Builders of sewer survey vans need a tethered, wheeled pipe inspection crawler with a motorised camera lift and a pan-and-rotate zoom camera. They pair it with the reel, tether and control unit already in their vans. Their crews lower it down a manhole, drive it along the sewer and film joints, cracks and side connections.

The lens should sit on the pipe's axis, because an off-centre picture is hard to measure from. Crews also meet small pipes, so the same machine must be refitted in the yard for these rather than replaced. If the power fails in the pipe, the crew must be able to winch the crawler home by its tether. It works in sewage, silt and grit, and is hosed down and dropped into a van every day.

| Target or limit | Value |
|---|---|
| Volume | 300 a year |
| Pipe bore | 300 to 600 mm; 150 mm after a refit |
| Lens on the pipe's axis | in bores of 400 to 600 mm |
| Manhole opening | 600 mm, lowered level |
| Mass, ready to drive | 14 kg or more for grip, 20 kg at most |
| Speed | at least 20 m/min |
| Pull on wet concrete | 80 N, the drag of 500 m of tether |
| Camera movement | 120° pan each way, unlimited rotation |
| Zoom and light | 8x optical, 500 lm |
| Accessories on the lift | 0.5 kg (lamp and locating sonde) |
| Supply at the crawler | 110 V DC, 170 W; the control unit makes up the tether's drop |
| Tether (given) | 6 mm thick; one pair each for power, CAN and video |
| Recovery pull | 4.4 kN, the tether's breaking load |
| Protection | IP68, 5 m of water |
| Works cost | 9,000 euros, with little special tooling |

**Design reasoning**

**What the pipe asks for**

1. **Grip sets the weight.** At 16 kg the crawler presses down with 157 N. With an assumed friction of 0.6 on wet concrete its wheels slip at 94 N, against the 80 N needed; the motors chosen below are rated for 85 N. Weight is therefore useful, as long as it sits low.

2. **The round floor sets the lens height.** The tyres rest on the pipe's flanks. With the wheels chosen below, the pipe's axis lies 110 mm above the axles in a 400 mm bore and 215 mm in a 600 mm bore. The lens must cover that range.

**Rolling gear for two sizes of pipe**

3. **Six driven stub axles, in three rows 96 mm apart.** Tracks would need tensioning in grit and could not change diameter for a small bore. Four axles lose in the 150 mm refit: 86 mm wheels 192 mm apart leave a 106 mm gap, where a displaced joint can catch the belly. Six leave gaps of 10 mm.

4. **152 mm wheels at the four corners, 86 mm wheels in the middle.** The large tyres start 62 mm from the centre plane and the small ones end at 61 mm, so they overlap in side view without touching. On a flat floor the middle pair hangs 33 mm clear and helps only on lumps beside the belly.

5. **Motors lengthwise, gears in the walls.** Each drive motor is 94 mm long, so it cannot lie across a 53 mm bay. Two 26 mm motors fit side by side. A 12:36 bevel pair turns each rear axle. Module 1 gears, 44 teeth on the axles and 52 on the idlers, carry the drive forward. A chain would need a tensioner inside a sealed room.
   - Torque, with 20:1 gearboxes: 1.2 N m × 3 × 0.9 = 3.24 N m a side. Pull: 2 × 3.24 / 0.076 = 85 N. That is less than the 94 N of grip, so slipping wheels don't guard the motors; the main board does, and holds each at its rated 2.5 A in lasting pull. Gearboxes of 35:1 would pull 150 N, but are too slow on small wheels.
   - Spur teeth at the 5.1 N m peak: 232 N / (7 × 1 × 0.39) = 85 MPa, modest against the roughly 300 MPa that case-hardened 16MnCr5 endures in idler teeth.
   - Wheel keys, 8 mm long, with that peak on one wheel: 850 N / (6 × 1.5) = 94 MPa, well below the 275 MPa yield of the aluminium hubs.
   - Bearings: in a turn, 80 N on one wheel with 48 N of side friction puts (80 × 36 + 48 × 76) / 13.5 = about 480 N on the inner bearing and 80 N more on the outer, both below their static ratings of about 0.8 kN and more.
   - An electromagnetic tooth clutch behind each motor opens without current, so the wheels run free when the crawler is winched home.

**A hull that is also the weight**

6. **Stainless 316, milled from solid.** An aluminium hull would weigh a third as much, and the loss would have to return as ballast where there is little room. The 66 × 182 × 17 mm stainless ballast (1.6 kg) already leaves only 27 mm under the belly.

7. **Dry gas at 1 bar inside.** Five metres of water is 0.5 bar, so a leak blows outward. Covers seal on O-rings and axles on two-lipped pressure seals.

**Raising the lens without tilting it**

8. **One arm with two parallel links.** A plain arm would tilt the camera by 50° over its travel. A single-stage column on the deck loses in a 300 mm pipe: 45 mm of deck, 105 mm of travel and a 72 mm camera on top make 222 mm above the axles, where the roof is at 204 mm. The arm folds over the deck and carries the lens from 92 to 254 mm above the axles.

9. **The worm drive lies in the arm.** One sealed housing then holds motor, worm and lift board. The worm walks round a wheel on the fixed foot shaft, and its 4.5° lead angle, less than the 6° or so of greased friction at rest, holds the arm without power; creep under shaking must be tested.
   - Folded, 2.5 kg of camera, carrier and accessories at 0.22 m, plus 1 kg of arm at 0.11 m, needs 6.5 N m. The drive is rated at 9 N m, and two 80 N gas struts at a 27.8 mm lever take 4.4 N m of the load.
   - A clutch slips at 15 N m if the crawler drives the raised camera into an obstacle.

**A camera that turns without end**

10. **Slip ring for rotation, hollow trunnion for pan.** Unlimited rotation rules out a wound cable. Pan stops at 135° each way, so its wires simply twist. Rotation gets 0.15 × 84/16 × 0.9 = 0.7 N m and pan 0.35 N m. A 0.5 kg head lying 20 mm off its axis would need 0.1 N m; seal drag comes on top and must be measured. Both drives have slip clutches against knocks.

11. **One 34 mm coupling twice.** Tractor and lift carrier have the same keyed socket, locked by balls. For small pipes the lift comes out and the camera plugs straight into the tractor.

**Lowered by a rope, recovered by the tether**

12. **A hinged tail.** The crawler is lowered on a rope between two eyes on its rails, 2 mm ahead of the middle axle. The tether's connector lies flat to drive and stands upright for lowering. At 4.4 kN the plug's thread relief (13.6 mm outside, 10 mm bore) sees at most 66 MPa, and the bronze hinge sleeves a mean shear of at most 62 MPa, even at their O-ring grooves. The tether is potted against two steps, which press on the epoxy with 52 MPa.

**Power and wiring**

13. **24 V inside.** In steady running an isolated converter gives 24 V × 6.5 A = 156 W, about 170 W at the inlet if it is 92% efficient. Its heat goes through a soft pad into the top cover. Wires pass through the hollow tail and carrier pivots. The lift cable follows the left rail and loops to the arm.

**Making 300 a year**

- Hull, arm, carrier and fork: milled from solid, as the cost aim leaves no room for dies. Each gear train's seats are bored in one set-up.
- Side covers: investment-cast. Milling 12.5 mm bosses on a 4 mm plate turns most of a block into chips. One pattern serves both sides.
- Flat covers, links and rails: laser-cut stainless sheet.
- Axles: turned stainless, hardened, with ground bearing and seal tracks.
- Tyres: natural rubber, moulded onto aluminium hubs, and onto stainless ones for the four small wheels in the box.
- Bought: motors, clutches, bevel gears, worm wheel, bearings, seals, struts, slip ring, connector inserts and zoom module.

**Putting it together and taking it apart**

1. Slide the axles, with bearings and gears, into the hull; fit idlers and side covers.
2. Fit the bevel wheels. Bring the motor pack in from below, slide it back into mesh, then dowel and screw it.
3. Fit power board, front socket, tail and main board; close the hull and add the ballast.
4. Build the lift aside, plug it into the front, lock it and clamp its rails.
5. Lock in the camera, then fit wheels and tether.

For service, two screws jack off each side cover. The camera comes out after about three turns of one lock screw.

**Check against the brief**

| Target | Verdict |
|---|---|
| 300 to 600 mm bore | Met; the folded lift clears the roof of a 300 mm pipe: the panned head reaches 92 + 53 = 145 mm above the axles, the roof is at 204 mm. Accessories on the top port may stand 204 − 133 = 71 mm high |
| 150 mm bore | Size met: on small wheels the hub washers reach √(68.6² + 16.6²) = 70.6 mm from the bore's axis, and clear a true bore by 4.4 mm. Axles and hubs that ended 4 mm further out would leave only 0.5 mm. The four more small wheels that the refit needs come in a box with the machine |
| Lens on axis | Met: 92 to 254 mm, needed 110 to 215 mm |
| 600 mm manhole | Size met: 500 mm long folded with the tail upright, 197 mm wide, so √(500² + 197²) = 537 mm across the corners. Level hang to be tested: the rope eyes stand over the centre of mass, but 0.5 kg of accessories moves it about 3 mm forward. Missed after the refit: the rope eyes leave with the lift's rails, so a block on the deck must bring its own, over the new centre of mass |
| 14 to 20 kg | Met by estimate, 16 kg; the solid pieces may bring it near 18 kg, so weigh it. Missed after the refit: without the lift and the large wheels it falls below 14 kg. The deck block can make up only part: each kilogram there, some 55 mm above the axles, lifts the centre of mass by 55 / 14 = 4 mm, and above the bore's axis, √(75² − 61²) − 35 = 9 mm over the axles, the crawler could roll over. Stainless hubs on the four added small wheels bring 4 × 26.5 cm³ × (8.0 − 2.7) g/cm³ = 0.56 kg more than aluminium ones, and a longer ballast must bring the rest; the shares and the block's room under the roof have to be worked out |
| 20 m/min | Met on the large wheels: 284 / 3 = 94.7 rpm, and 94.7 rpm × π × 0.152 m = 45.2 m/min. To be tested after the refit: a 150 mm bore touches the 86 mm wheels at their bevelled outer edges, 70 mm across, which gives 94.7 rpm × π × 0.070 m = 20.8 m/min, where 35:1 gearboxes would give 11.9 m/min. The rubber edges give under load, so the crawler must be timed in a 150 mm pipe |
| 80 N pull | To be tested; 94 N of grip expected at 16 kg. The motors are rated for 85 N of it, less the drag of the axle seals. Held at 2.5 A they leave 80 N only if that drag takes no more than 5 N, so it and the motors' heat must be measured. Missed after the refit: without the 3 kg lift, 13 × 9.81 × 0.6 = 77 N at most. Made up to 14 kg it should pull 82 N, to be tested again |
| Pan, rotation, zoom | Met: 135°, endless, 10x |
| 500 lm | To be tested; 12 V × 0.52 A at an assumed 93 lm/W gives 580 lm |
| 0.5 kg accessories | Met; included in the lift's 6.5 N m, of the 9 N m rated |
| 110 V, 170 W | Not shown: the main board cuts the drives' current to hold the 24 V rail at 6.5 A, which keeps to 170 W only if the converter reaches 156 / 170 = 92%. Its data sheet must confirm that, or the current limit must come down. Without that limit the drives' peak would take 110 V × 2.4 A = 264 W. The pull left has to be tested |
| Given tether | Met: 6 mm grommet, six contacts |
| 4.4 kN | To be tested; the potting is the doubtful link |
| IP68, 5 m | To be tested |
| Hosed down and dropped into a van daily | Open. IP68 doesn't cover jets, so hosing needs its own test. 300 N on one tyre, about twice the crawler's weight, puts 300 × 36 / 13.5 = 800 N on the inner axle bearing, its static rating. The force of a drop must be worked out, and larger bearings drawn if it is higher |
| 9,000 euros | Not costed; cast covers, laser-cut sheet, bought drives and few moulds serve it, but all parts must be priced before release |

Trade-offs, and what they leave open:
- The ballast hangs 6 mm lower than the middle wheels, so a ridge or step across a flat floor meets it first. On 86 mm wheels it must come off to stand on a flat floor, which costs grip that the refit can't spare. A ballast under 43 − 32 = 11 mm thick could stay on, but along the whole 286 mm hull it would weigh only 1.7 kg. The longer ballast must therefore stay 17 mm thick, which leaves about 10 mm under its edges in a 150 mm bore, and the refitted crawler must stand on blocks in the yard.
- On those wheels the tractor is 343 mm long from front tyres to hinge lugs, which makes tight bends hard.
- Two eight-way plugs on the camera board are told apart only by place and a red housing. Swapped, they put 12 V on the wrong pins, so one must get another number of poles.

The deck block with its rope eyes and the longer ballast aren't yet in the model that follows. They hold up only the refit. The model shows the crawler on its large wheels, without the box of four small ones.

design.py (build123d, millimetres) builds the pieces and their assembly, and ends with product, the parts list, where each made piece names the folder of its shop programs. Part 1 of 5:

FILE: design.py
"""Tethered six-wheel sewer inspection crawler with a motorised lift and a pan-and-rotate zoom camera.

x points to the crawler's left, y to its rear, z up. Tractor and lift frame are drawn round the middle axle,
the arm round its foot pivot, the carrier round its arm pivot, and the camera round the crossing of its two axes.
"""

import functools
import math

from build123d import *


# ---- Tractor
AXLE_PITCH, WHEEL_R, SMALL_WHEEL_R = 96, 76, 43
AXLES, IDLERS = (-AXLE_PITCH, 0, AXLE_PITCH), (-AXLE_PITCH / 2, AXLE_PITCH / 2)
BODY_X, BODY_FRONT, BODY_REAR, BODY_BOTTOM, BODY_TOP = 38.5, -126, 160, -32, 45
BAY_X, BAY_FRONT, BAY_REAR, BAY_R = 26.5, -106, 146, 8.5  # motor bay below the web, board bay above it
SOCKET_BACK, SOCKET_BOTTOM, MOTOR_ROOM = -78, -9, -83  # the camera socket lies in a block at the front of both bays
WEB, GEAR_WINDOW = (14.5, 18), (76, 116)  # the bevel wheels stand up through the web
LID_X, LID_RIM, LID_T, LID_SCREW_X = 36.5, 10, 3, 32.3
TOP_SCREWS, BOTTOM_SCREWS = ([(s * LID_SCREW_X, y) for s in (1, -1) for y in (-72.5, -23.5, 23.5, 72.5, 126)] + [(x, y) for x in (14, -14) for y in (front - 5.8, BAY_REAR + 5.8)]
                             for front in (SOCKET_BACK, BAY_FRONT))
COVER_X, COVER_Y, COVER_Z, BOSS_X, BOSS_D, CORE_R = 42.5, 123, 31, 55, 32, 10
COVER_SCREWS = [(s * y, z) for s in (1, -1) for y in (17, 79, 116) for z in (25, -25)]
COVER_DOWELS, JACKING_THREADS = [(-72.5, 25), (72.5, 25)], [(110, 25), (-110, -25)]
ACCESSORY_SCREW = (-50, 37)  # it blanks a thread under each rail's finger grip
AXLE_TEETH, IDLER_TEETH, GEAR_X, GEAR_W, GEAR_FLOOR, GEAR_ROOF, GREASE_FLOOR = 44, 52, 33, 7, 32.5, 40.7, 29  # module 1
IDLER_PIN_X, IDLER_SEAT, IDLER_JOURNAL = (26.6, 32.4, 40.6), 8.03, 7.98  # s6 in the chassis, f7 in the wrapped bush
INNER_BEARING_X, OUTER_BEARING_X, SEAL_X, SHOULDER_X, WHEEL_SEAT_X, WHEEL_WEB_X, AXLE_HEX = 27.5, 41, 53.5, 55.5, 56.5, 65, 12
TYRE_X, RIM_X, SMALL_TYRE_X, SMALL_RIM_X, LUGS, SMALL_LUGS = 62, 98.5, 46, 61, 14, 22
MOTOR_X, MOTOR_LONG, BULKHEAD_Y, BULKHEAD_T, FLANGE_PCD = 13.1, 94, 26, 6, 19
BULKHEAD_SCREWS = [(s * 6, BULKHEAD_Y + BULKHEAD_T / 2) for s in (1, -1)]
BLOCK_Y, PINION_BEARINGS, PINION_SPACER = (53, 72.5), (55.5, 66.5), 6
BLOCK_SCREWS, BLOCK_DOWELS = [(s * 23.4, y) for y in (56, 69.5) for s in (1, -1)], [(s * 21.5, 61.5) for s in (1, -1)]
BEVEL_MODULE, BEVEL_TEETH, BEVEL_FACE = 1.25, (12, 36), 7
BALLAST, BALLAST_SCREWS = (66, 182, 17), [(0, -70), (0, 10)]
BOARD_Z, BOARD_Y, BOARD_SIZE = 21, -8, (48, 104)
BOARD_HOLES = [(x, y) for x in (20, -20) for y in (-38, 30)]
# The converter has the DOSA quarter-brick outline, pins and holes. It hangs pins down on its board, and sheds its heat into the top cover
CONVERTER_Y, CONVERTER_SIZE, CONVERTER_STANDOFF, CONVERTER_PIN_LONG, GAP_PAD = 96, (37, 58, 12.7), 0.7, 4.6, 2.5
CONVERTER_SCREWS = [(x, y) for x in (13.1, -13.1) for y in (23.6, -23.6)]
CONVERTER_PINS = [(7.62 * k, 25.4, 1) for k in (1, 0, -1)] + [(3.81 * k, -25.4, 1.5 if abs(k) == 2 else 1) for k in range(-2, 3)]
POWER_BOARD_Z, POWER_BOARD_X, POWER_BOARD_Y, POWER_BOARD_NOTCH, PIN_PLAY = 25, 23, (-38, 46), (12, 30), 0.3
POWER_LEAD, POWER_LEAD_PITCH, POWER_LEAD_HOLE = (-15, -33.5), 7.8, 2.15
FRONT_SOCKET_Z, TAIL_VALVE, TAIL_CAMERA_Z, TAIL_CAMERA_WAY = 10.5, (-16, -10), -10, (18, 134)
TAIL, TAIL_POSE, TAIL_STOPS, TAIL_MOUTH, TAIL_END = (192, 24), 55, (0, 90), 44.5, 107  # the connector lies flat to drive and stands upright to be lowered
TAIL_LUG, TAIL_R, TAIL_REACH, TAIL_WAY_X, TAIL_SEAT_X, FRICTION_R = (14, 32), 12, 16, 22.5, 18.7, 8
TAIL_FACE, TAIL_KEY, TAIL_SEAL, TAIL_BORE_END, TAIL_FLANGE, TAIL_BORE, TAIL_FLAT = 24, 29, (30.1, 32.2), 34, 36.5, 21.5, 9.7
SLEEVE_STEP, PLUG_SHOULDER, PLUG_THREAD, PLUG_END, GUARD_FLOOR, POTTING_HOLES = 60, 64, (66, 74), 86, 89, (39, 55)
SLEEVE_END, GUARD_HEX, GUARD_D = 67, (68, 80), 16
FLUTES, FLUTE_R, LOCK_PIN, LOCK_PEG, LOCK_PIN_TRAVEL = 12, 15, (30.5, 48.5), 38, 4  # the lock pin lies on the connector's underside
SPRING_D, SPRING_WIRE, SPRING_COILS, SPRING_FREE, SPRING_FITTED = 3.6, 0.4, 12, 16, 12  # 2.3 N, and 4.6 N with the pin drawn back

# ---- Lift
NOSE_FRONT, NOSE_SEAT, NOSE_REAR, NOSE_TOP, NOSE_BOTTOM, NOSE_AXIS = -151, -131.5, -126.5, 71.5, -12, 19
NOSE_SCREW, NOSE_GLAND, NOSE_BUFFER, NOSE_VALVE = (-139, 46.5), (8, 56), (-3, -138), (15, -139)
NOSE_BACK_SCREWS, SPIGOT_SCREW_R, SPIGOT_SCREWS = [(x, z) for x in (23, -23) for z in (5, 33, 61)], 12.4, (0, 125, 235)  # uneven, so that the spigot fits one way
RAIL_X, RAIL_T, RAIL_Z, RAIL_GRIP = 33, 4, (48, 67), 3
ARM_PIVOT, LINK_OFFSET, STRUT_FOOT = (155, 76), (-55, -18), (133, 58)
LINK_PIVOT = (ARM_PIVOT[0] + LINK_OFFSET[0], ARM_PIVOT[1] + LINK_OFFSET[1])
RAIL_CLIP, ARM_CLIPS, CLIP_REACH = (28, 63), (-150, -112), 8
CLAMP_X, CLAMP_Y, CLAMP_Z = 41, (110, 119), (37, 53)
ROPE_EYE, ROPE_BUSH = (-2, 59), (4.5, 7.8)  # both eyes stand over the centre of mass with the lift folded
LIFT_POSE, LIFT_LOW, LIFT_HIGH = 26, 0, 50  # slope of the arm's back; the camera rises by 161
ARM_TIP, ARM_X, ARM_Z, ARM_FRONT, ARM_REAR, FOOT_X, TONGUE_X = (-220, 20), 20, (6, 42), -206, 22, 15, 12
STRUT_POST, STRUT_X = (-88, 34), 26.5
WORM_MODULE, WORM_TEETH, WORM_D, WORM_SEAT, FLANGE_SCREW_Y = 1.25, 24, 16, 13, -25
WORM_CREST, WORM_END = 6, 11  # the thread runs out on a cone at each end, so that it leaves no feather edge
WORM_Z, WORM_LEAD = (WORM_MODULE * WORM_TEETH + WORM_D) / 2, math.pi * WORM_MODULE
WORM_GAP = WORM_LEAD / 2 - 0.05  # a full thread takes up half of the wheel's backlash, which the arm would magnify
FLAT_TURN = 360 / WORM_TEETH
PIVOT_SCREWS = [(a, b) for a in (18, -18) for b in (12, -12)]
PIVOT_FLANGE = [(21.7, 14.5), (15, 20.3)]
# At both ends of the arm an O-ring stands still beside a polymer bush, and a stainless track turns in it
PIVOT_TRACK, FOOT_BUSH_X, FOOT_GLAND, TIP_BUSH_X, TIP_GLAND = 11.5, 11.5, (23.5, 25.7), 11.1, (5, 7.1)
ARM_LID, ARM_POCKET, ARM_FLOOR, ARM_LID_T = (-206, -122), (-199, -129), 13, 4
ARM_LID_SCREWS = [(x, y) for x in (14.5, -14.5) for y in (-202.5, -125.5)]
LIFT_BOARD_Y, LIFT_BOARD_SIZE, LIFT_BOARD_HOLES = -160, (27, 54), [(0, -16), (0, 16)]
GLAND_Y, GLAND_Z, GLAND_FACE = -193, -1, -182
LINK_X, LINK_T, LINK_W, LINK_KNEE = 27, 3, 16, -35
CARRIER_X, CARRIER_FRONT, CARRIER_REAR, CARRIER_BOTTOM, CARRIER_TOP, CAMERA_Z, CAMERA_Y = 26, -86, 12.5, -23.5, 37, -3.5, -183
# The camera coupling, alike on carrier and tractor; lock, key and seal are measured from the socket's floor
SOCKET_D, SOCKET_DEEP, SOCKET_FLOOR, LOCK_AT, KEY_AT, KEY_R, SHANK_SEAL = 34, 35, -55, 9, 22.5, 15.3, 27
LOCK_Y, LOCK_LONG, LOCK_SEAL, BALL_X, BALL_R, FRONT_SOCKET_Y = SOCKET_FLOOR - LOCK_AT, 14.5, (-5.2, -3.1), 5, 18, BODY_FRONT + SOCKET_DEEP
# The sealed six-pole inserts of all couplings; flange, seal and nut are measured from the insert's face
INSERT_D, INSERT_FLAT, INSERT_BODY, INSERT_NOSE, INSERT_FLANGE, INSERT_SEAL, INSERT_THREAD = 16, 7, 12.5, 3.8, 6, 8.3, (18, 0.75)
LAMP_PORT_Y, REAR_CAMERA_Z, CARRIER_VALVE = -27, 23, (-29, 2)
SOCKET_SCREWS = [(x, CAMERA_Z + z) for x in (17, -17) for z in (14, -14)]
CARRIER_COVER_SCREWS, TOP_CAP_SCREWS = [(-45.5, 25.5), (7, 25.5), (-43.3, -14.7), (-8, -14.3)], [(15.5, -22), (-15.5, -22)]
LOCK_RING_SCREWS = [(x, y) for x in (10.5, -10.5) for y in (10.5, -10.5)]

# ---- Camera
FORK_R, FORK_Z, FORK_GAP, FORK_X, FORK_FACE, FORK_REAR, FORK_SWING, CHEEK_R = 36, 32, 24, 28, 43, 85, 51, 23.5
SWING_FILLET, HEAD_BEVEL = 8, 5  # the head's back is bevelled to clear the ball mill's fillets in the fork's throat
CHEEK_X, CHEEK_BEVEL, PAD_X, CAP_Y, CAP_D, CAP_SEAT, PURGE_SEAT = 37, 6.5, 40.5, 32, 35.5, 35.2, 36.5
CHEEK_SCREWS, CHEEK_PLUG, CHEEK_DOME = [(46, 28), (46, -28), (76.5, 13)], (55, -14), (55, 6)
CHEEK_STEP = (73.5, 35)
# Each cheek seals radially on a rim of the fork, so that the fill can lift its nose without easing the O-ring
RIM_T, RIM_TOP, CHEEK_GLAND = 1, 33, (28.6, 30.7)
# The turning O-rings stand still in grooves of the aluminium, and run on the stainless base and trunnions
ROTATION_TRACK, ROTATION_GROOVE, ROTATION_GLAND, PAN_GLAND, TRUNNION_SEAT, THRUST_WASHER = 31.8, 34.4, (1.2, 3.3), (24.7, 26.1), 8.5, 0.5
BACK_SCREWS, BACK_T = [(x, z) for x in (21, -21) for z in (23, -23)], 4.5
BACK_DOWELS, FORK_VALVE = [(24, -16), (-24, -16)], (66, -35)
SPINDLE_Y, HOLDER_SCREW_Y, HOLDER_SEAL_Y, SPINDLE_SCREWS = 78, 110, 120, [(x, z) for x in (14, -14) for z in (12, -12)]
FINE_MODULE, FINE_W, RING_TEETH, PAN_TEETH = 0.5, 2.5, (16, 84), (32, 84, 64, 64)
ROTATION_MOTOR_Z, RING_GEAR_Y, PAN_PLANES, PAN_MOTOR_ANGLE = FINE_MODULE * sum(RING_TEETH) / 2, 81.5, (28.4, 31.2), -18
PAN_REACH = FINE_MODULE * sum(PAN_TEETH[:2]) / 2
PAN_MOTOR = (CAP_Y + PAN_REACH * math.cos(math.radians(PAN_MOTOR_ANGLE)), PAN_REACH * math.sin(math.radians(PAN_MOTOR_ANGLE)))
PAN_RANGE, STOP_R, STOP_D, CAMERA_BOARD_HOLES = 135, 14, 4, [(19, 18.5), (19, -18.5)]
HEAD_R, HEAD_X, HEAD_FACE, HEAD_SEAM, HEAD_BACK, HEAD_WALL_X, BEZEL_FLOOR, PORT_Z = 32, 23.5, -40, -24, 49.5, 18.5, -34, 25
QUARTERS = [(1, 1), (-1, 1), (-1, -1), (1, -1)]
BIG_LED, SMALL_LEDS, LASER, ZOOM_SCREW_X = (15.3, 19.4), [(8, 23.3), (18.4, 11.5)], (18.6, -7.2), 18
BIG_LED_D, SMALL_LED_D, LASER_LEADS, BEZEL_BEVEL_Z = 8, 3.5, (0.65, -0.65), 28
LENS_NOTCH = (1.3, 14.7, 1)  # width, outer radius and floor

# ---- Standards: coarse pitch, clearance hole and hexagon key of each screw; groove width and depth of each O-ring cord
PITCH = {1.6: 0.35, 2: 0.4, 2.5: 0.45, 3: 0.5, 4: 0.7, 5: 0.8, 6: 1, 8: 1.25}
CLEARANCE = {1.6: 1.8, 2: 2.4, 2.5: 2.9, 3: 3.4, 4: 4.5, 5: 5.5, 6: 6.6}
KEY = {1.6: 0.9, 2: 1.3, 2.5: 1.5, 3: 2, 4: 2.5, 5: 3, 6: 4, 8: 4}
GROOVE = {1: (1.4, 0.78), 1.5: (2.1, 1.15)}
BACKLASH = {0.5: 0.06, 1: 0.08, 1.25: 0.1}
TIGHT, DRIVEN, BONDED = 0.012, 0.02, 0.03  # interference of an M7 bearing seat; undersize of the reamer for an m6 pin; play of a seat for retaining compound
SLIDING, END_PLAY = 0.02, 0.3  # play of a G7 bearing seat; play along an axis between its thrust faces
HEAD_SEAT_X, BASE_FLANGE_Y = FORK_GAP - THRUST_WASHER - END_PLAY / 2, FORK_REAR + BACK_T + THRUST_WASHER + END_PLAY
LAND, LEAD_IN, DRILL_POINT = 0.7, 0.4, math.tan(math.radians(20))

X, Y, Z = Vector(1, 0, 0), Vector(0, 1, 0), Vector(0, 0, 1)
CUT, COMMON = Mode.SUBTRACT, Mode.INTERSECT
MACHINING = {}


# ================================================================ Sketches and features
def polar(r, angle):
    return r * math.cos(math.radians(angle)), r * math.sin(math.radians(angle))


def outline(*corners):
    """A polygon through corners (u, v) or (u, v, radius)."""
    points, arcs = [Vector(c[0], c[1]) for c in corners], []
    for k, (corner, p) in enumerate(zip(corners, points)):
        r = corner[2] if len(corner) > 2 else 0
        a, b = (points[k - 1] - p).normalized(), (points[(k + 1) % len(points)] - p).normalized()
        half = math.radians(a.get_angle(b)) / 2
        arcs.append([p + a * (r / math.tan(half)), p + (a + b).normalized() * (r / math.sin(half) - r), p + b * (r / math.tan(half))] if r else [p])
    edges = [Edge.make_three_point_arc(*arc) for arc in arcs if len(arc) > 1]
    edges += [Edge.make_line(a[-1], b[0]) for a, b in zip(arcs, arcs[1:] + arcs[:1]) if (a[-1] - b[0]).length > 1e-6]
    return filled(Wire.combine(edges)[0])


def filled(wire):
    face = Face(wire)
    return Sketch([face if face.normal_at().Z > 0 else -face])


def panel(u0, u1, v0, v1, r=0):
    return outline((u0, v0, r), (u1, v0, r), (u1, v1, r), (u0, v1, r))


def disc(r, at=(0, 0)):
    return filled(Wire.make_circle(r, Plane((*at, 0))))


def grown(sketch, by):
    if len(sketch.edges()) == 1:
        return disc(sketch.edge().radius + by, tuple(sketch.edge().arc_center)[:2])
    edges = [e for e in sketch.face().outer_wire().offset_2d(by).edges() if e.length > 1e-3]
    return filled(Wire.combine([Edge.make_line(e @ 0, e @ 1) if e.geom_type == GeomType.LINE else Edge.make_three_point_arc(e @ 0, e @ 0.5, e @ 1) for e in edges], 1e-4)[0])


def blended(sketch, r):
    """The sketch with its sharp corners rounded."""
    face = sketch.face()
    ways = lambda v: [e.tangent_at(Vector(v)) for e in face.edges() if any((Vector(w) - Vector(v)).length < 1e-5 for w in e.vertices())]
    return Sketch([face.fillet_2d(r, [v for v in face.vertices() if len(t := ways(v)) == 2 and abs(t[0].dot(t[1])) < 0.9999])])


def chained(circles, r):
    """A row of overlapping circles (u, radius) along u, blended by r where they meet."""
    shape = Sketch() + [disc(size, (u, 0)) for u, size in circles]
    for (u0, r0), (u1, r1) in zip(circles, circles[1:]):
        u = ((r0 + r) ** 2 - (r1 + r) ** 2 + (u1 - u0) ** 2) / (2 * (u1 - u0))
        for v in (math.sqrt((r0 + r) ** 2 - u * u) * s for s in (1, -1)):
            shape += outline((u0, 0), (u1, 0), (u0 + u, v)) - disc(r, (u0 + u, v))
    return shape


def pear(r, y, z, rear, corner=0):
    """A round nose at the origin whose flanks widen to +-z at y and run on straight to the rear."""
    slope = math.atan2(z, y) - math.asin(r / math.hypot(y, z))
    return outline((-r / math.sin(slope), 0, r), (y, -z, 4 * corner), (rear, -z, corner), (rear, z, corner), (y, z, 4 * corner))


def groove(opening, cord):
    """The face groove for an O-ring round an opening."""
    return grown(opening, LAND + GROOVE[cord][0]) - grown(opening, LAND)


def across(sketch, x0, x1, mode=Mode.ADD):
    """Extrudes a (y, z) sketch from x0 to x1."""
    return extrude(Plane.YZ.offset(min(x0, x1)) * sketch, abs(x1 - x0), dir=X, mode=mode)


def along(sketch, y0, y1, mode=Mode.ADD):
    """Extrudes an (x, z) sketch from y0 to y1."""
    return extrude(Plane.XZ.offset(-min(y0, y1)) * sketch, abs(y1 - y0), dir=Y, mode=mode)


def upright(sketch, z0, z1, mode=Mode.ADD):
    """Extrudes an (x, y) sketch from z0 to z1."""
    return extrude(Plane.XY.offset(min(z0, z1)) * sketch, abs(z1 - z0), dir=Z, mode=mode)


def turned(*profile, mode=Mode.ADD):
    """Revolves an (r, z) profile about z."""
    return revolve(Plane.XZ * outline(*profile), Axis.Z, mode=mode)


def rim(builder, axis, end):
    """The outer edges of the first (0) or last (-1) face along an axis."""
    return builder.faces().filter_by(axis).sort_by(axis)[end].outer_wire().edges()


def flank(module, teeth, backlash, steps=4):
    """(radius, half angle in degrees) up one flank of a 20 degree involute tooth."""
    pitch_r = module * teeth / 2
    base, root, tip = pitch_r * math.cos(math.radians(20)), pitch_r - 1.25 * module, pitch_r + module
    involute = lambda r: math.tan(math.acos(base / r)) - math.acos(base / r)
    half = lambda r: math.degrees((math.pi * module / 2 - backlash) / (2 * pitch_r) + involute(pitch_r) - involute(max(r, base)))
    start = max(base, root)
    return [(r, half(r)) for r in [root] * (root < base) + [start + (tip - start) * k / steps for k in range(steps + 1)]]


def toothed(module, teeth):
    """A spur gear's outline with a tooth on +x."""
    points, pitch, edges = flank(module, teeth, BACKLASH[module], 2), 360 / teeth, []
    for k in range(teeth):
        rising, falling = ([polar(r, k * pitch + s * a) for r, a in points] for s in (-1, 1))
        edges += [Edge.make_line(*rising[:2])] if len(points) > 3 else []
        edges += [Edge.make_three_point_arc(*rising[-3:]), Edge.make_line(rising[-1], falling[-1]), Edge.make_three_point_arc(*falling[:-4:-1])]
        edges += [Edge.make_line(*falling[1::-1])] if len(points) > 3 else []
        edges.append(Edge.make_line(falling[0], polar(points[0][0], (k + 1) * pitch - points[0][1])))
    return filled(Wire(edges))


def hexagon(flats, r=0):
    return outline(*[(*polar(flats / math.sqrt(3), 60 * k), r) for k in range(6)])


def dee(d, flat):
    """A round section with a flat at x = flat."""
    return disc(d / 2) - panel(flat, d, -d, d)


def dowel_slot(at):
    """The second of two 3 mm dowels sits in a slot along u, so that their distance needn't match."""
    return Pos(*at) * panel(-1.8, 1.8, -1.51, 1.51, 1.51)


def drilled(at, way, d, depth, sink=0, flat=False):
    return dict(at=Vector(at), way=Vector(way), d=d, depth=depth, sink=sink, flat=flat)


def seat(at, way, d, depth, lead_in=LEAD_IN):
    """An H7 bore with a flat floor and a lead-in."""
    return drilled(at, way, d, depth, d + 2 * lead_in, True) | dict(fit=True)


def reamed(at, way, d, depth):
    return drilled(at, way, d, depth, d + 0.6) | dict(fit=True)


def lead_in(at, way, d):
    """A chamfer on the far mouth of a bore, for the O-ring that enters there."""
    return drilled(at, way, d, 1.5, d + 0.6, True) | dict(open=True)


def tapped(at, way, size, length, pitch=None, depth=None, flat=False):
    pitch = pitch or PITCH[size]
    return drilled(at, way, round((size - pitch) * 20) / 20, depth or length + 2.5 * pitch, flat=flat) | dict(thread=size, pitch=pitch, length=length)


def countersunk(at, way, size, depth):
    return drilled(at, way, CLEARANCE[size], depth, 2.24 * size)


def cutter(hole):
    r, depth, mouth = hole["d"] / 2, hole["depth"], hole["sink"] / 2
    wall = [(mouth, 0), (r, mouth - r)] if mouth > r else [(r, 0)]
    if "thread" in hole:
        wall = [(hole["thread"] / 2, 0), (hole["thread"] / 2, hole["length"]), (r, hole["length"])]
    section = outline((0, 0), *wall, (r, depth), (0, depth + (0 if hole["flat"] else r * DRILL_POINT)))
    return Plane(hole["at"], z_dir=hole["way"]) * Solid.revolve((Plane.XZ * section).face(), 360, Axis.Z)


def thread(d, pitch, start, end, male=True):
    return {"male": male, "d": d, "pitch": pitch, "from": list(start), "to": list(end)}


def finished(builder, holes=(), blank=None, threads=()):
    """Drills the holes. The piece keeps them, its threads, its undrilled shape and its turned blank for its programs."""
    undrilled = builder.part
    part = Part(undrilled.cut(*map(cutter, holes)).solids()) if holes else undrilled
    MACHINING[id(part)] = dict(part=part, undrilled=undrilled, holes=list(holes), blank=blank or undrilled,
                               threads=[*threads, *(thread(h["thread"], h["pitch"], h["at"], h["at"] + h["way"] * h["length"], False) for h in holes if "thread" in h)])
    return part


# ================================================================ Skin: the outer bodies that the pieces are cut from
def chassis_body():
    with BuildPart() as body:
        across(panel(BODY_FRONT, BODY_REAR, BODY_BOTTOM, BODY_TOP), -BODY_X, BODY_X)
        chamfer(body.edges().filter_by(Axis.Z), 1.5)
        for s in (1, -1):
            along(outline((s * BODY_X, BODY_TOP - 1), (s * BODY_X, BODY_TOP), (s * (BODY_X - 1), BODY_TOP)), BODY_FRONT, BODY_REAR, CUT)
        across(panel(BODY_REAR, TAIL[0], TAIL[1] - TAIL_R, TAIL[1] + TAIL_R) + disc(TAIL_R, TAIL), -TAIL_LUG[1], TAIL_LUG[1])
        upright(panel(-TAIL_LUG[0], TAIL_LUG[0], TAIL[0] - TAIL_REACH, TAIL[0] + TAIL_REACH), 0, BODY_TOP, CUT)
        chin = Plane.XY.offset(BODY_BOTTOM) * panel(-33, 33, BODY_FRONT - 30, BODY_FRONT + 9, 12.5)
        extrude(chin, 9, dir=Z, taper=45, mode=CUT)
    return body.part


def nose_body():
    with BuildPart() as body:
        shield = (panel(-BODY_X, BODY_X, NOSE_AXIS, NOSE_TOP) + disc(BODY_X, (0, NOSE_AXIS))) & panel(-50, 50, NOSE_BOTTOM, 80)
        along(shield, NOSE_FRONT, NOSE_REAR)
        fillet(body.edges().filter_by(Axis.Y).group_by(Axis.Z)[0], 6)
        fillet(body.edges().filter_by(Axis.Y).group_by(Axis.Z)[-1], 2)
        chamfer(rim(body, Axis.Y, 0), 1.2)
        scoop = outline((-21, -6, 21), (21, -6, 21), (21, 63, 10), (-21, 63, 10))
        extrude(Plane.XZ.offset(-NOSE_FRONT) * scoop, -3, taper=45, mode=CUT)
    return body.part


def rail_outline():
    (y, z), (low, high) = ARM_PIVOT, RAIL_Z
    return outline((-147.5, 35.5, 3), (-128, 35.5, 3), (-128, low, 3.5), (-84, low, 4), (-80, low + 3, 4), (-18, low + 3, 4), (-14, low, 4),
                   (y - 16, low, 12), (y + 48, z + 30, 10), (y - 49, high, 60), (-147.5, high, 4))


def link_outline():
    (y, z), r = ARM_TIP, LINK_W / 2
    slope = math.degrees(math.atan2(z, -LINK_KNEE))
    knee = r * math.tan(math.radians(slope / 2))
    foot = [(*polar(r * math.sqrt(2), angle - slope), r) for angle in (-45, 45)]
    return outline((y - r, z + r, r), (y - r, z - r, r), (LINK_KNEE - knee, z - r, 8), *foot, (LINK_KNEE + knee, z + r, 24))


def arm_body():
    (low, high), (_, (y, z)) = ARM_Z, PIVOT_FLANGE
    with BuildPart() as body:
        along(panel(-ARM_X, ARM_X, low, high), ARM_FRONT, ARM_REAR)
        chamfer(body.edges().filter_by(Axis.Y), 2)
        across(outline((ARM_REAR, 10), (ARM_REAR, -20.5, 9), (-22, -20.5, 10), (-62, -8, 4), (-62, 10)), -FOOT_X, FOOT_X)
        for s in (1, -1):
            across(panel(-23, 40, -30, 60), s * 18, s * 30, CUT)
            across(outline((-23, -30), (30, -30), (30, z - 12.6), (y + 0.1, z + 0.3, 3.2), (-y - 0.1, z + 0.3, 3.2), (-23, z - 6.5, 3.2)), s * FOOT_X, s * 30, CUT)  # the pivot cover lies flush
            extrude(Plane.YZ.offset(s * ARM_X) * panel(-25, 60, 25, 70, 13.5), ARM_X - FOOT_X, dir=-s * X, taper=45, mode=CUT)
        upright(outline((ARM_X, ARM_FRONT), (CARRIER_X, ARM_FRONT), (CARRIER_X, -180), (ARM_X, -174)), low + 2, high - 2)
        across(panel(ARM_TIP[0], ARM_FRONT, ARM_TIP[1] - 13, ARM_TIP[1] + 13) + disc(13, ARM_TIP), -TONGUE_X, TONGUE_X)
    return body.part


def carrier_body():
    with BuildPart() as body:
        across(outline((CARRIER_FRONT, CARRIER_BOTTOM), (-46, CARRIER_BOTTOM, 6), (-36, -19, 6), (CARRIER_REAR, -19, 22), (CARRIER_REAR, CARRIER_TOP, 5),
                       (CARRIER_FRONT + 2, CARRIER_TOP), (CARRIER_FRONT, CARRIER_TOP - 2)), -CARRIER_X, CARRIER_X)
        x, z, y = CARRIER_X, CARRIER_TOP, CARRIER_FRONT
        along(outline((-x, -30), (x, -30), (x, z - 4), (x - 4, z), (4 - x, z), (-x, z - 4)), -100, 20, COMMON)
        upright(outline((-x, 20), (-x, y + 4), (4 - x, y), (x - 4, y), (x, y + 4), (x, 20)), -30, 40, COMMON)
        for s in (1, -1):
            extrude(Plane.YZ.offset(s * x) * panel(-76, -53, -6, 29, 7), 2.5, dir=-s * X, taper=45, mode=CUT)  # finger recess
    return body.part


def cheek_outline():
    return pear(CHEEK_R, FORK_FACE, FORK_Z, FORK_REAR)


def fork_body():
    with BuildPart() as body:
        along(disc(FORK_R) & panel(-FORK_X, FORK_X, -40, 40), FORK_FACE, FORK_REAR)
        across(cheek_outline(), -FORK_X, FORK_X)
        across(panel(-40, FORK_FACE, -40, 40), -FORK_GAP, FORK_GAP, CUT)
        revolve(outline((-FORK_GAP, 0), (FORK_GAP, 0), (FORK_GAP, FORK_SWING, SWING_FILLET), (-FORK_GAP, FORK_SWING, SWING_FILLET)), Axis.X, mode=CUT)
    return body.part


def cheek_body(s):
    """The cheek cover on the left (s = 1) or right (s = -1), with the bumper pad over the pan pivot."""
    end = -1 if s > 0 else 0
    with BuildPart() as body:
        across(cheek_outline(), s * FORK_X, s * CHEEK_X)
        chamfer(rim(body, Axis.X, end), CHEEK_BEVEL)
        across(outline((-130, 0, 15), (22, -17.6, 4.5), (11.3, 0, 18.3), (22, 17.6, 4.5)), s * CHEEK_X, s * PAD_X)
        chamfer(rim(body, Axis.X, end), 2)
        across(panel(CHEEK_STEP[0], FORK_REAR, -FORK_Z, FORK_Z), s * CHEEK_STEP[1], s * CHEEK_X, CUT)
    return body.part


def head_section():
    return disc(HEAD_R) & panel(-HEAD_X, HEAD_X, -40, 40)


def head_body():
    flat = HEAD_X - HEAD_BEVEL
    with BuildPart() as body:
        along(head_section(), HEAD_SEAM, HEAD_BACK + 1)
        revolve(outline((-30, 0), (30, 0), (30, HEAD_BACK - 30 + flat), (flat, HEAD_BACK), (-flat, HEAD_BACK), (-30, HEAD_BACK - 30 + flat)), Axis.X, mode=COMMON)
        flute = turned((0, -22), (4, -22, 4), (4, 37, 4), (0, 37), mode=Mode.PRIVATE)
        for angle in (70, 90, 110):
            x, z = polar(HEAD_R + 2.7, angle)
            add(Plane((x, 0, z), x_dir=(x, 0, z), z_dir=Y) * flute, mode=CUT)
    return body.part


def hub_profile():
    """The large hub's outside, from the inner flange to the rim; the tyre is bonded to it."""
    return [(67.5, TYRE_X), (67.5, TYRE_X + 2.5), (44, TYRE_X + 5.5), (44, RIM_X - 0.5)]


def make_tyre():
    with BuildPart() as tyre:
        turned(*hub_profile(), (47, RIM_X - 0.5), (WHEEL_R - 10, RIM_X - 9, 22), (WHEEL_R, TYRE_X + 13, 18), (WHEEL_R, TYRE_X, 1.5))
        with BuildPart(mode=Mode.PRIVATE) as tread:
            diamond = outline((80, -2.2), (73.5, -2.2, 1), (70, -7.2, 1), (63, -7.8, 1), (51, 0, 1), (63, 7.8, 1), (70, 7.2, 1), (73.5, 2.2, 1), (80, 2.2))
            knob = outline((57, 0, 1), (64, -4.4, 1), (68.6, -3.9, 1), (71.2, 0, 1), (68.6, 3.9, 1), (64, 4.4, 1))
            notch = outline((80, -2.6), (74, -2.2, 1), (66.5, 0, 0.6), (74, 2.2, 1), (80, 2.6))
            for k in range(LUGS):
                upright(Rot(0, 0, 360 * k / LUGS) * (diamond - knob) + Rot(0, 0, 360 * (k + 0.5) / LUGS) * notch, TYRE_X, RIM_X)
            turned((0, TYRE_X), (WHEEL_R - 4, TYRE_X), (WHEEL_R - 4, TYRE_X + 12, 15), (WHEEL_R - 12.5, RIM_X - 12, 19), (45, RIM_X - 2.5), (0, RIM_X - 2.5), mode=CUT)
        add(tread.part, mode=CUT)
    return tyre.part


# ================================================================ Couplings
def insert_flange(play=0):
    """The flange of a connector insert: its back is the stop, and the flat on +x clocks the contacts to the coupling's key."""
    return blended(dee(INSERT_D + 2 * play, INSERT_FLAT + play), 4.2 + play)


def insert_seat(face, way, flat=X, mouth=0):
    """Cuts the seat of an insert from a surface that lies so far behind its face, and gives the thread of its nut."""
    (d, pitch), plane, floor = INSERT_THREAD, Plane(face, x_dir=flat, z_dir=way).offset(mouth), INSERT_NOSE + 0.2 - mouth
    extrude(plane * disc((d - pitch) / 2), floor, dir=way, mode=CUT)
    extrude(plane * insert_flange(), INSERT_FLANGE - mouth, dir=way, mode=CUT)
    return tapped(plane.origin, way, d, floor - 1.5 * pitch, pitch, floor, flat=True) | dict(open=True)


def camera_socket(mouth, floor, z, top):
    """Cuts a socket along y and gives its holes: bore, thread of the insert's nut, wire way, and from the top the lock with its ball ways."""
    lock, pocket = floor - LOCK_AT, top - 16.5
    along(disc(SOCKET_D / 2 - 0.25, (0, z)), mouth, floor + 0.2, CUT)
    return [seat((0, mouth, z), Y, SOCKET_D, floor - mouth + 0.2, 0.8) | dict(open=True), insert_seat((0, floor, z), Y, mouth=0.2), reamed((0, floor + INSERT_FLANGE, z), Y, INSERT_BODY, 9),
            seat((0, lock, top - 1.2), -Z, 20, 6.6, 0.8), tapped((0, lock, top - 7.8), -Z, 18, 7.1, 1, 8.7, flat=True),
            *(drilled((s * BALL_X, lock, pocket), -Z, 6.1, pocket - z - 15.55) for s in (1, -1))]  # the drill's point leaves a lip that keeps the balls in when the socket is empty


def make_insert_nut():
    """It clamps an insert on its flange, and is turned from the front by a tube spanner with two lugs"""
    (d, pitch), bore = INSERT_THREAD, INSERT_BODY / 2 + 0.1
    with BuildPart() as nut:
        turned((bore, -INSERT_NOSE), (8.5, -INSERT_NOSE), (8.5, -2.8), (d / 2, -2.3), (d / 2, -0.2), (bore, -0.2))
        blank = nut.part
        upright(panel(-d, d, -1.1, 1.1), -1.2, 0, CUT)
    return finished(nut, blank=blank, threads=[thread(d, pitch, (0, 0, -0.2), (0, 0, -2.8))])


def shank_profile(end):
    """The spigot of camera and nose up to its end. Its lead-in and the lock groove's flanks slope at 30 degrees, so that the balls ride over them even when dry."""
    r, lock, seal, half = SOCKET_D / 2 - 0.025, end - LOCK_AT, end - SHANK_SEAL, GROOVE[1.5][0] / 2
    return [(r, seal - half), (15.85, seal - half), (15.85, seal + half), (r, seal + half), (r, lock - 4.7), (15, lock - 1.3), (15, lock + 0.8), (r, lock + 4.2), (r, end - 4.3), (14.5, end)]


def shank_keyway(end):
    """The key is 19 mm into this slot before the contacts meet."""
    key_seat(SOCKET_D / 2, 3.06, 2.1, end - KEY_AT - 1.9, end + 3)


# ================================================================ Tractor
def bay(front):
    return panel(-BAY_X, BAY_X, front, BAY_REAR, BAY_R)


def lid_outline(front, play=0):
    return panel(play - LID_X, LID_X - play, front - LID_RIM + play, BAY_REAR + LID_RIM - play, BAY_R - play)


@functools.cache
def gear_room():
    return chained(sorted([(y, AXLE_TEETH / 2 + 1.5) for y in AXLES] + [(y, IDLER_TEETH / 2 + 1.5) for y in IDLERS]), 6)


def plug_hole(at, way):
    return tapped(at, way, 14, 3.5, 0.75, 5, flat=True)


def make_chassis():
    with BuildPart() as chassis:
        add(chassis_body())
        for face, s, front, floor in ((BODY_BOTTOM, 1, BAY_FRONT, SOCKET_BOTTOM), (BODY_TOP, -1, SOCKET_BACK, WEB[1])):
            upright(lid_outline(front), face, face + s * LID_T, CUT)
            upright(groove(bay(front), 1.5), face, face + s * (LID_T + GROOVE[1.5][1]), CUT)
            upright(bay(front), face, floor, CUT)
        upright(bay(SOCKET_BACK), SOCKET_BOTTOM, WEB[0], CUT)
        for s in (1, -1):
            upright(panel(s * BAY_X, s * (BAY_X - 2 * BAY_R), MOTOR_ROOM, 0, BAY_R), SOCKET_BOTTOM, WEB[0], CUT)  # room to slide the motors out of mesh
        upright(panel(-BAY_X, BAY_X, *GEAR_WINDOW, 4.5), *WEB, CUT)
        for x, y0, y1 in ((BAY_X, SOCKET_BACK, -52), (19, -40, 15), (19, 34, 52)):  # windows in the web; the leads of socket, motors and clutches pass the outer two
            upright(panel(-x, x, y0, y1, BAY_R), *WEB, CUT)
        holes = camera_socket(BODY_FRONT, FRONT_SOCKET_Y, FRONT_SOCKET_Z, BODY_TOP)
        holes += [drilled((0, FRONT_SOCKET_Y - LOCK_AT, BODY_TOP), -Z, 22.2, 1.2, flat=True), reamed((0, FRONT_SOCKET_Y - KEY_AT, BODY_TOP), -Z, 3 - DRIVEN, 19)]
        holes += [plug_hole((TAIL_VALVE[0], BODY_REAR, TAIL_VALVE[1]), -Y), tapped((TAIL_VALVE[0], BODY_REAR - 5, TAIL_VALVE[1]), -Y, 5, 11),
                  seat((0, BODY_REAR, TAIL_CAMERA_Z), -Y, 12, 10), drilled((0, BODY_REAR - 10, TAIL_CAMERA_Z), -Y, 10.2, 5), drilled((*TAIL_CAMERA_WAY, WEB[1]), -Z, 10, 4, 11)]
        holes += [tapped((x, y, BODY_TOP - LID_T), -Z, 3, 6.5) for x, y in TOP_SCREWS] + [tapped((x, y, BODY_BOTTOM + LID_T), Z, 3, 6.5) for x, y in BOTTOM_SCREWS]
        holes += [drilled((*at, WEB[1]), -Z, 3.4, 4) for at in BULKHEAD_SCREWS + BLOCK_SCREWS]
        holes += [reamed((*at, WEB[1]), -Z, 3 - DRIVEN, 5) for at in BLOCK_DOWELS]
        holes += [tapped((x, BOARD_Y + y, WEB[1]), -Z, 3, 5) for x, y in BOARD_HOLES]
        holes += [tapped((x, CONVERTER_Y + y, WEB[1]), -Z, 3, 5) for x, y in CONVERTER_SCREWS]
        for s in (1, -1):
            across(gear_room(), s * GEAR_FLOOR, s * BODY_X, CUT)
            across(groove(gear_room(), 1.5), s * (BODY_X - GROOVE[1.5][1]), s * BODY_X, CUT)
            across(groove(disc(7, TAIL), 1.5), s * (TAIL_LUG[1] - GROOVE[1.5][1]), s * TAIL_LUG[1], CUT)
            for y in AXLES:
                holes += [seat((s * GEAR_FLOOR, y, 0), -s * X, 19 + SLIDING, 5), drilled((s * INNER_BEARING_X, y, 0), -s * X, 17, 1.5, flat=True)]
            for y in IDLERS:
                across(disc(25.5, (y, 0)) - disc(10, (y, 0)), s * GREASE_FLOOR, s * GEAR_FLOOR, CUT)  # holds the gears' grease
                holes.append(reamed((s * GEAR_FLOOR, y, 0), -s * X, 8, 8))
            holes += [tapped((s * BODY_X, y, z), -s * X, 3, 7) for y, z in COVER_SCREWS]
            holes += [reamed((s * BODY_X, y, z), -s * X, 3 - DRIVEN, 5.5) for y, z in COVER_DOWELS]
            holes += [tapped((s * BODY_X, *at), -s * X, 4, 7.2) for at in (ACCESSORY_SCREW, *((y, CLAMP_Z[0]) for y in CLAMP_Y))]
            holes.append(tapped((s * TAIL_LUG[1], *TAIL), -s * X, 14, 5.3, 0.75, TAIL_LUG[1] - TAIL_SEAT_X, flat=True))  # wider than the sleeve's O-ring as far as its seat
        holes += [reamed((-TAIL_SEAT_X, *TAIL), X, 12, 2 * TAIL_SEAT_X + 2), lead_in((TAIL_SEAT_X, *TAIL), -X, 12)]
        holes.append(tapped((TAIL_WAY_X, TAIL[0] + TAIL_R, TAIL[1]), -Y, 8, 10.2, depth=TAIL[0] + TAIL_R - BAY_REAR + 8))  # the tether's wires pass the left lug
    return finished(chassis, holes)


def side_cover_casting(stock=0):
    """With cored bosses, and stock to machine on the joint face and the bosses' ends."""
    with BuildPart() as casting:
        across(panel(-COVER_Y, COVER_Y, -COVER_Z, COVER_Z, 6), BODY_X - stock, COVER_X)
        chamfer(rim(casting, Axis.X, -1), 1.8)
        for y in AXLES:
            across(disc(BOSS_D / 2, (y, 0)), COVER_X, BOSS_X + stock)
        fillet([edge for edge in casting.edges().filter_by_position(Axis.X, COVER_X - 0.1, COVER_X + 0.1) if edge.is_closed], 1)
        core = turned((0, BODY_X - stock), (CORE_R, BODY_X - stock), (CORE_R, SEAL_X - 1, 1), (7, SEAL_X - 1), (7, BOSS_X + stock), (0, BOSS_X + stock), mode=Mode.PRIVATE)
        for y in AXLES:
            add(Plane((0, y, 0), z_dir=X) * core, mode=CUT)
    return casting.part


def make_side_cover():
    """The seals go in from inside, against a lip that holds them against the fill and keeps grit off them. The cover slides over the axles' bearings, and two screws jack it off."""
    floor = OUTER_BEARING_X + 5 + END_PLAY / 2
    with BuildPart() as cover:
        add(side_cover_casting())
        across(gear_room(), BODY_X, GEAR_ROOF, CUT)
        across(dowel_slot(COVER_DOWELS[1]), BODY_X, COVER_X, CUT)
        holes = [countersunk((COVER_X, y, z), -X, 3, 5) for y, z in COVER_SCREWS] + [reamed((BODY_X, *COVER_DOWELS[0]), X, 3, 5.5)]
        holes += [tapped((BODY_X, *at), X, 3, 5) for at in JACKING_THREADS]
        for y in AXLES:
            holes += [seat((GEAR_ROOF, y, 0), X, 26 + SLIDING, floor - GEAR_ROOF), seat((floor, y, 0), X, 22, SEAL_X - floor, 0.3),
                      drilled((SEAL_X, y, 0), X, 16, 3, flat=True)]
    return finished(cover, holes)


def make_top_cover():
    with BuildPart() as cover:
        upright(lid_outline(SOCKET_BACK, 0.25), 0, LID_T)
    return finished(cover, [countersunk((x, y, LID_T), -Z, 3, 3.3) for x, y in TOP_SCREWS])


def make_bottom_cover():
    with BuildPart() as cover:
        upright(lid_outline(BAY_FRONT, 0.25), 0, LID_T)
    return finished(cover, [countersunk((x, y, 0), Z, 3, 3.3) for x, y in BOTTOM_SCREWS] + [drilled((*at, 0), Z, 8, 3.3) for at in BALLAST_SCREWS])


def make_ballast_boss():
    """A blind nut, welded tight all round on the cover's dry side"""
    with BuildPart() as boss:
        turned((0, 0.2), (3.6, 0.2), (3.95, 0.55), (3.95, LID_T), (6, LID_T), (6, 15), (5.5, 15.5), (0, 15.5))
    return finished(boss, [tapped((0, 0, 0.2), Z, 5, 10.2)])


def make_ballast():
    wide, long, high = BALLAST
    with BuildPart() as block:
        upright(panel(-wide / 2, wide / 2, -long / 2, long / 2, 3), -high, 0)
        chamfer(rim(block, Axis.Z, 0), 1.5)
    return finished(block, [hole for at in BALLAST_SCREWS for hole in (drilled((*at, -high), Z, 10, 6, flat=True), drilled((*at, 6 - high), Z, 5.5, high - 5))])


def key_seat(r, wide, deep, z0, z1):
    """Cuts a DIN 6885 A key seat on the +x side of a shaft."""
    across(panel(-wide / 2, wide / 2, z0, z1, wide / 2), r - deep, r + 1, CUT)


def keyed_bore(d, wide, to):
    return disc(d / 2) + panel(0, to, -wide / 2, wide / 2)


def stub_axle(inner_end):
    """Both bearings are pressed on at the bench, the outer one clear over the seal's track. Their outer rings slide into chassis and cover, whose floors locate the axle."""
    end, collar = WHEEL_WEB_X - 0.5, GEAR_X + GEAR_W + 0.1
    with BuildPart() as axle:
        turned(*inner_end, (5, GEAR_X + 0.05), (6.7, GEAR_X + 0.05), (6.7, collar), (9.5, collar), (9.5, OUTER_BEARING_X), (8.5, OUTER_BEARING_X),
               (8.5, OUTER_BEARING_X + 4.6), (8.1, OUTER_BEARING_X + 5), (7.5, OUTER_BEARING_X + 5),
               (7.5, SHOULDER_X - 0.8), (7.25, SHOULDER_X), (5.99, SHOULDER_X), (5.99, end - 0.4), (5.6, end), (0, end))
        blank = axle.part
        upright(disc(9) - hexagon(AXLE_HEX - 0.1), GEAR_X + 0.05, collar, CUT)
        key_seat(6, 4, 2.5, WHEEL_SEAT_X, end + 3)
        if inner_end[0][1] < BAY_X:
            key_seat(5, 3, 1.8, 16.3, 26.3)
    return finished(axle, [tapped((0, 0, end), -Z, 5, 13.5)], blank)


def make_axle():
    return stub_axle([(0, INNER_BEARING_X), (4.6, INNER_BEARING_X), (5, INNER_BEARING_X + 0.4)])


def make_drive_axle():
    """The rear axle reaches into the motor bay and carries the bevel wheel behind a DIN 471 circlip."""
    return stub_axle([(0, 13), (4.7, 13), (5, 13.3), (5, 14.4), (4.8, 14.4), (4.8, 15.5), (5, 15.5)])


def make_axle_gear():
    with BuildPart() as gear:
        upright(toothed(1, AXLE_TEETH) - hexagon(AXLE_HEX, 0.8), 0, GEAR_W)
    return finished(gear, [drilled((*polar(13.5, 60 * k + 30), GEAR_W), -Z, 8, GEAR_W + 0.5) for k in range(6)])


def make_idler_gear():
    with BuildPart() as gear:
        upright(toothed(1, IDLER_TEETH), 0, GEAR_W)
        turned((0, 0), (5.4, 0), (5, 0.4), (5, GEAR_W - 0.4), (5.4, GEAR_W), (0, GEAR_W), mode=CUT)
    return finished(gear, [drilled((*polar(14.5, 60 * k), GEAR_W), -Z, 11, GEAR_W + 0.5) for k in range(6)])

def make_idler_pin():
    (foot, step, end), seat_r, r = IDLER_PIN_X, IDLER_SEAT / 2, IDLER_JOURNAL / 2
    with BuildPart() as pin:
        turned((0, foot), (3.6, foot), (seat_r, foot + 0.8), (seat_r, step - 0.4), (r, step), (r, end - 0.6), (3.6, end), (0, end))
    return finished(pin)


def flange_screws():
    return [polar(FLANGE_PCD / 2, angle) for angle in (90, 210, 330)]


def pack_outline():
    return outline((-26.3, -13.5, 6), (26.3, -13.5, 6), (26.3, WEB[0], 0.5), (-26.3, WEB[0], 0.5))


def make_bulkhead():
    with BuildPart() as plate:
        along(pack_outline(), -BULKHEAD_T / 2, BULKHEAD_T / 2)
        holes = [tapped((x, 0, WEB[0]), -Z, 3, 6.5) for x, _ in BULKHEAD_SCREWS]
        for s in (1, -1):
            holes += [reamed((s * MOTOR_X, -BULKHEAD_T / 2, 0), Y, 12, 7), *(countersunk((s * MOTOR_X + x, BULKHEAD_T / 2, z), -Y, 2.5, 6.5) for x, z in flange_screws())]
    return finished(plate, holes)


def make_pinion_block():
    """Each bevel pinion runs in two bearings of its own, so that the clutch passes torque only. Two dowels fix the mesh.

    The pinion comes with both bearings on it: the small one floats in its seat, and a tube over the teeth presses the large one home by its outer ring.
    """
    (front, rear), (small, large) = BLOCK_Y, PINION_BEARINGS
    with BuildPart() as block:
        along(pack_outline(), front, rear)
        upright(dowel_slot(BLOCK_DOWELS[1]), WEB[0] - 5, WEB[0], CUT)
        holes = [tapped((*at, WEB[0]), -Z, 3, 5.3, depth=6.3) for at in BLOCK_SCREWS] + [reamed((*BLOCK_DOWELS[0], WEB[0]), -Z, 3, 5.5)]
        for x in (MOTOR_X, -MOTOR_X):
            holes += [seat((x, rear, 0), -Y, 22 - TIGHT, rear - large), seat((x, large, 0), -Y, 19 + SLIDING, large - small + 0.5),
                      reamed((x, small - 0.5, 0), -Y, 12, 3.5), drilled((x, front, FLANGE_PCD / 2), Y, 2.6, 1.7, flat=True)]  # the clutch's pilot and the pin that keeps its coil from turning
    return finished(block, holes)


def wheel_hub(r, *outside):
    """Wheel seat: 12 mm bore with a DIN 6885 keyway, and a recess of radius r over the side cover's seal boss."""
    with BuildPart() as hub:
        turned((6, WHEEL_WEB_X), (6, WHEEL_SEAT_X + 0.4), (6.4, WHEEL_SEAT_X), (r, WHEEL_SEAT_X), (r, outside[0][1]), *outside)
        blank = hub.part
        upright(keyed_bore(12, 4, 7.8), WHEEL_SEAT_X, WHEEL_WEB_X, CUT)
    return finished(hub, blank=blank)


def hub_outside():
    return [(29.5, 46), (30.5, 47), (30.5, TYRE_X, 2), *hub_profile(), (43.5, RIM_X)]


def small_hub_outside():
    return [(27, SMALL_TYRE_X - 0.5), (27, SMALL_RIM_X), (13.5, SMALL_RIM_X), (12, WHEEL_WEB_X)]


def make_hub():
    return wheel_hub(26, *hub_outside(), (39.3, RIM_X), (38.5, RIM_X - 0.8), (35, WHEEL_WEB_X, 5))


def make_small_hub():
    return wheel_hub(BOSS_D / 2 + 1, *small_hub_outside())


def make_small_tyre():
    r, x0, x1 = SMALL_WHEEL_R, SMALL_TYRE_X, SMALL_RIM_X
    with BuildPart() as tyre:
        turned((27, x0), (27, x1), (r - 8, x1), (r, x1 - 9.5), (r, x0))
        with BuildPart(mode=Mode.PRIVATE) as tread:
            for k in range(SMALL_LUGS):
                upright(Rot(0, 0, 360 * k / SMALL_LUGS) * outline((r + 1, -2.6), (r - 13, 0, 0.6), (r + 1, 2.6)), x0, x1)
            turned((0, x0), (r - 3, x0), (r - 3, x1 - 10.5), (r - 12, x1), (0, x1), mode=CUT)
        add(tread.part, mode=CUT)
    return tyre.part


def make_wheel_washer():
    with BuildPart() as washer:
        turned((2.75, 0), (12, 0), (12, 1.5), (8, 3.6), (5.6, 3.6), (2.75, 0.75))
    return finished(washer)


def slotted(screw, slot, *profile, holes=()):
    """A screw plug with its slotted face on z = 0. screw: diameter, pitch and the two ends of the thread; slot: width and depth."""
    d, pitch, top, tip = screw
    with BuildPart() as plug:
        turned(*profile, (0, 0))
        blank = plug.part
        upright(panel(-20, 20, -slot[0] / 2, slot[0] / 2), -slot[1], 0, CUT)
    return finished(plug, holes, blank, [thread(d, pitch, (0, 0, top), (0, 0, tip))])


def make_slotted_plug():
    """The cap of a fill valve. Its nose seats on the port's floor, with an O-ring round it."""
    step = GROOVE[1][1] - 5
    return slotted((14, 0.75, 0, -3), (1.8, 1.3), (0, -3.4), (2, -3.4), (2, -5), (5.25, -5), (5.25, step), (6.5, step), (6.5, -3), (7, -2.5), (7, -0.4), (6.6, 0))


def make_lug_plug():
    """Its head seats on an O-ring in the lug's face"""
    return slotted((14, 0.75, -3.4, -6.2), (1.8, 1.2), (0, -6.2), (6.5, -6.2), (7, -5.7), (7, -3.4), (6.45, -3.4), (6.45, -2.2), (10.5, -2.2), (10.5, -0.6), (9.9, 0))


def make_purge_screw():
    """It lets the air out while the camera is flushed with dry gas, and then seats on an O-ring."""
    return slotted((6, 0.5, -2.8, -5), (1.8, 1.1), (0, -5), (2.7, -5), (3, -4.7), (3, -2.8), (2.65, -2.8), (2.65, -2), (6.8, -2), (6.8, -0.5), (6.3, 0))


def make_hinge_sleeve():
    """Hollow pivot: the outer end is pressed into a lug up to its collar, the inner end runs and seals in the swinging part. An inside puller draws it by its bore."""
    with BuildPart() as sleeve:
        turned((4.4, 0), (5.6, 0), (5.98, 0.4), (5.98, 4.5), (5.22, 4.5), (5.22, 5.9), (5.98, 5.9), (5.98, 7.7), (6.015, 7.9), (6.015, 12.5), (6.55, 12.5), (6.55, 13.3), (4.4, 13.3), (4, 12.9), (4, 0.4))
    return finished(sleeve)


def tether_key(play=0):
    """The section of the plug's nose, keyed by a flat on top."""
    return Rot(0, 0, -90) * blended(dee(TAIL_BORE + 2 * play, TAIL_FLAT + play), 4.2 + play)
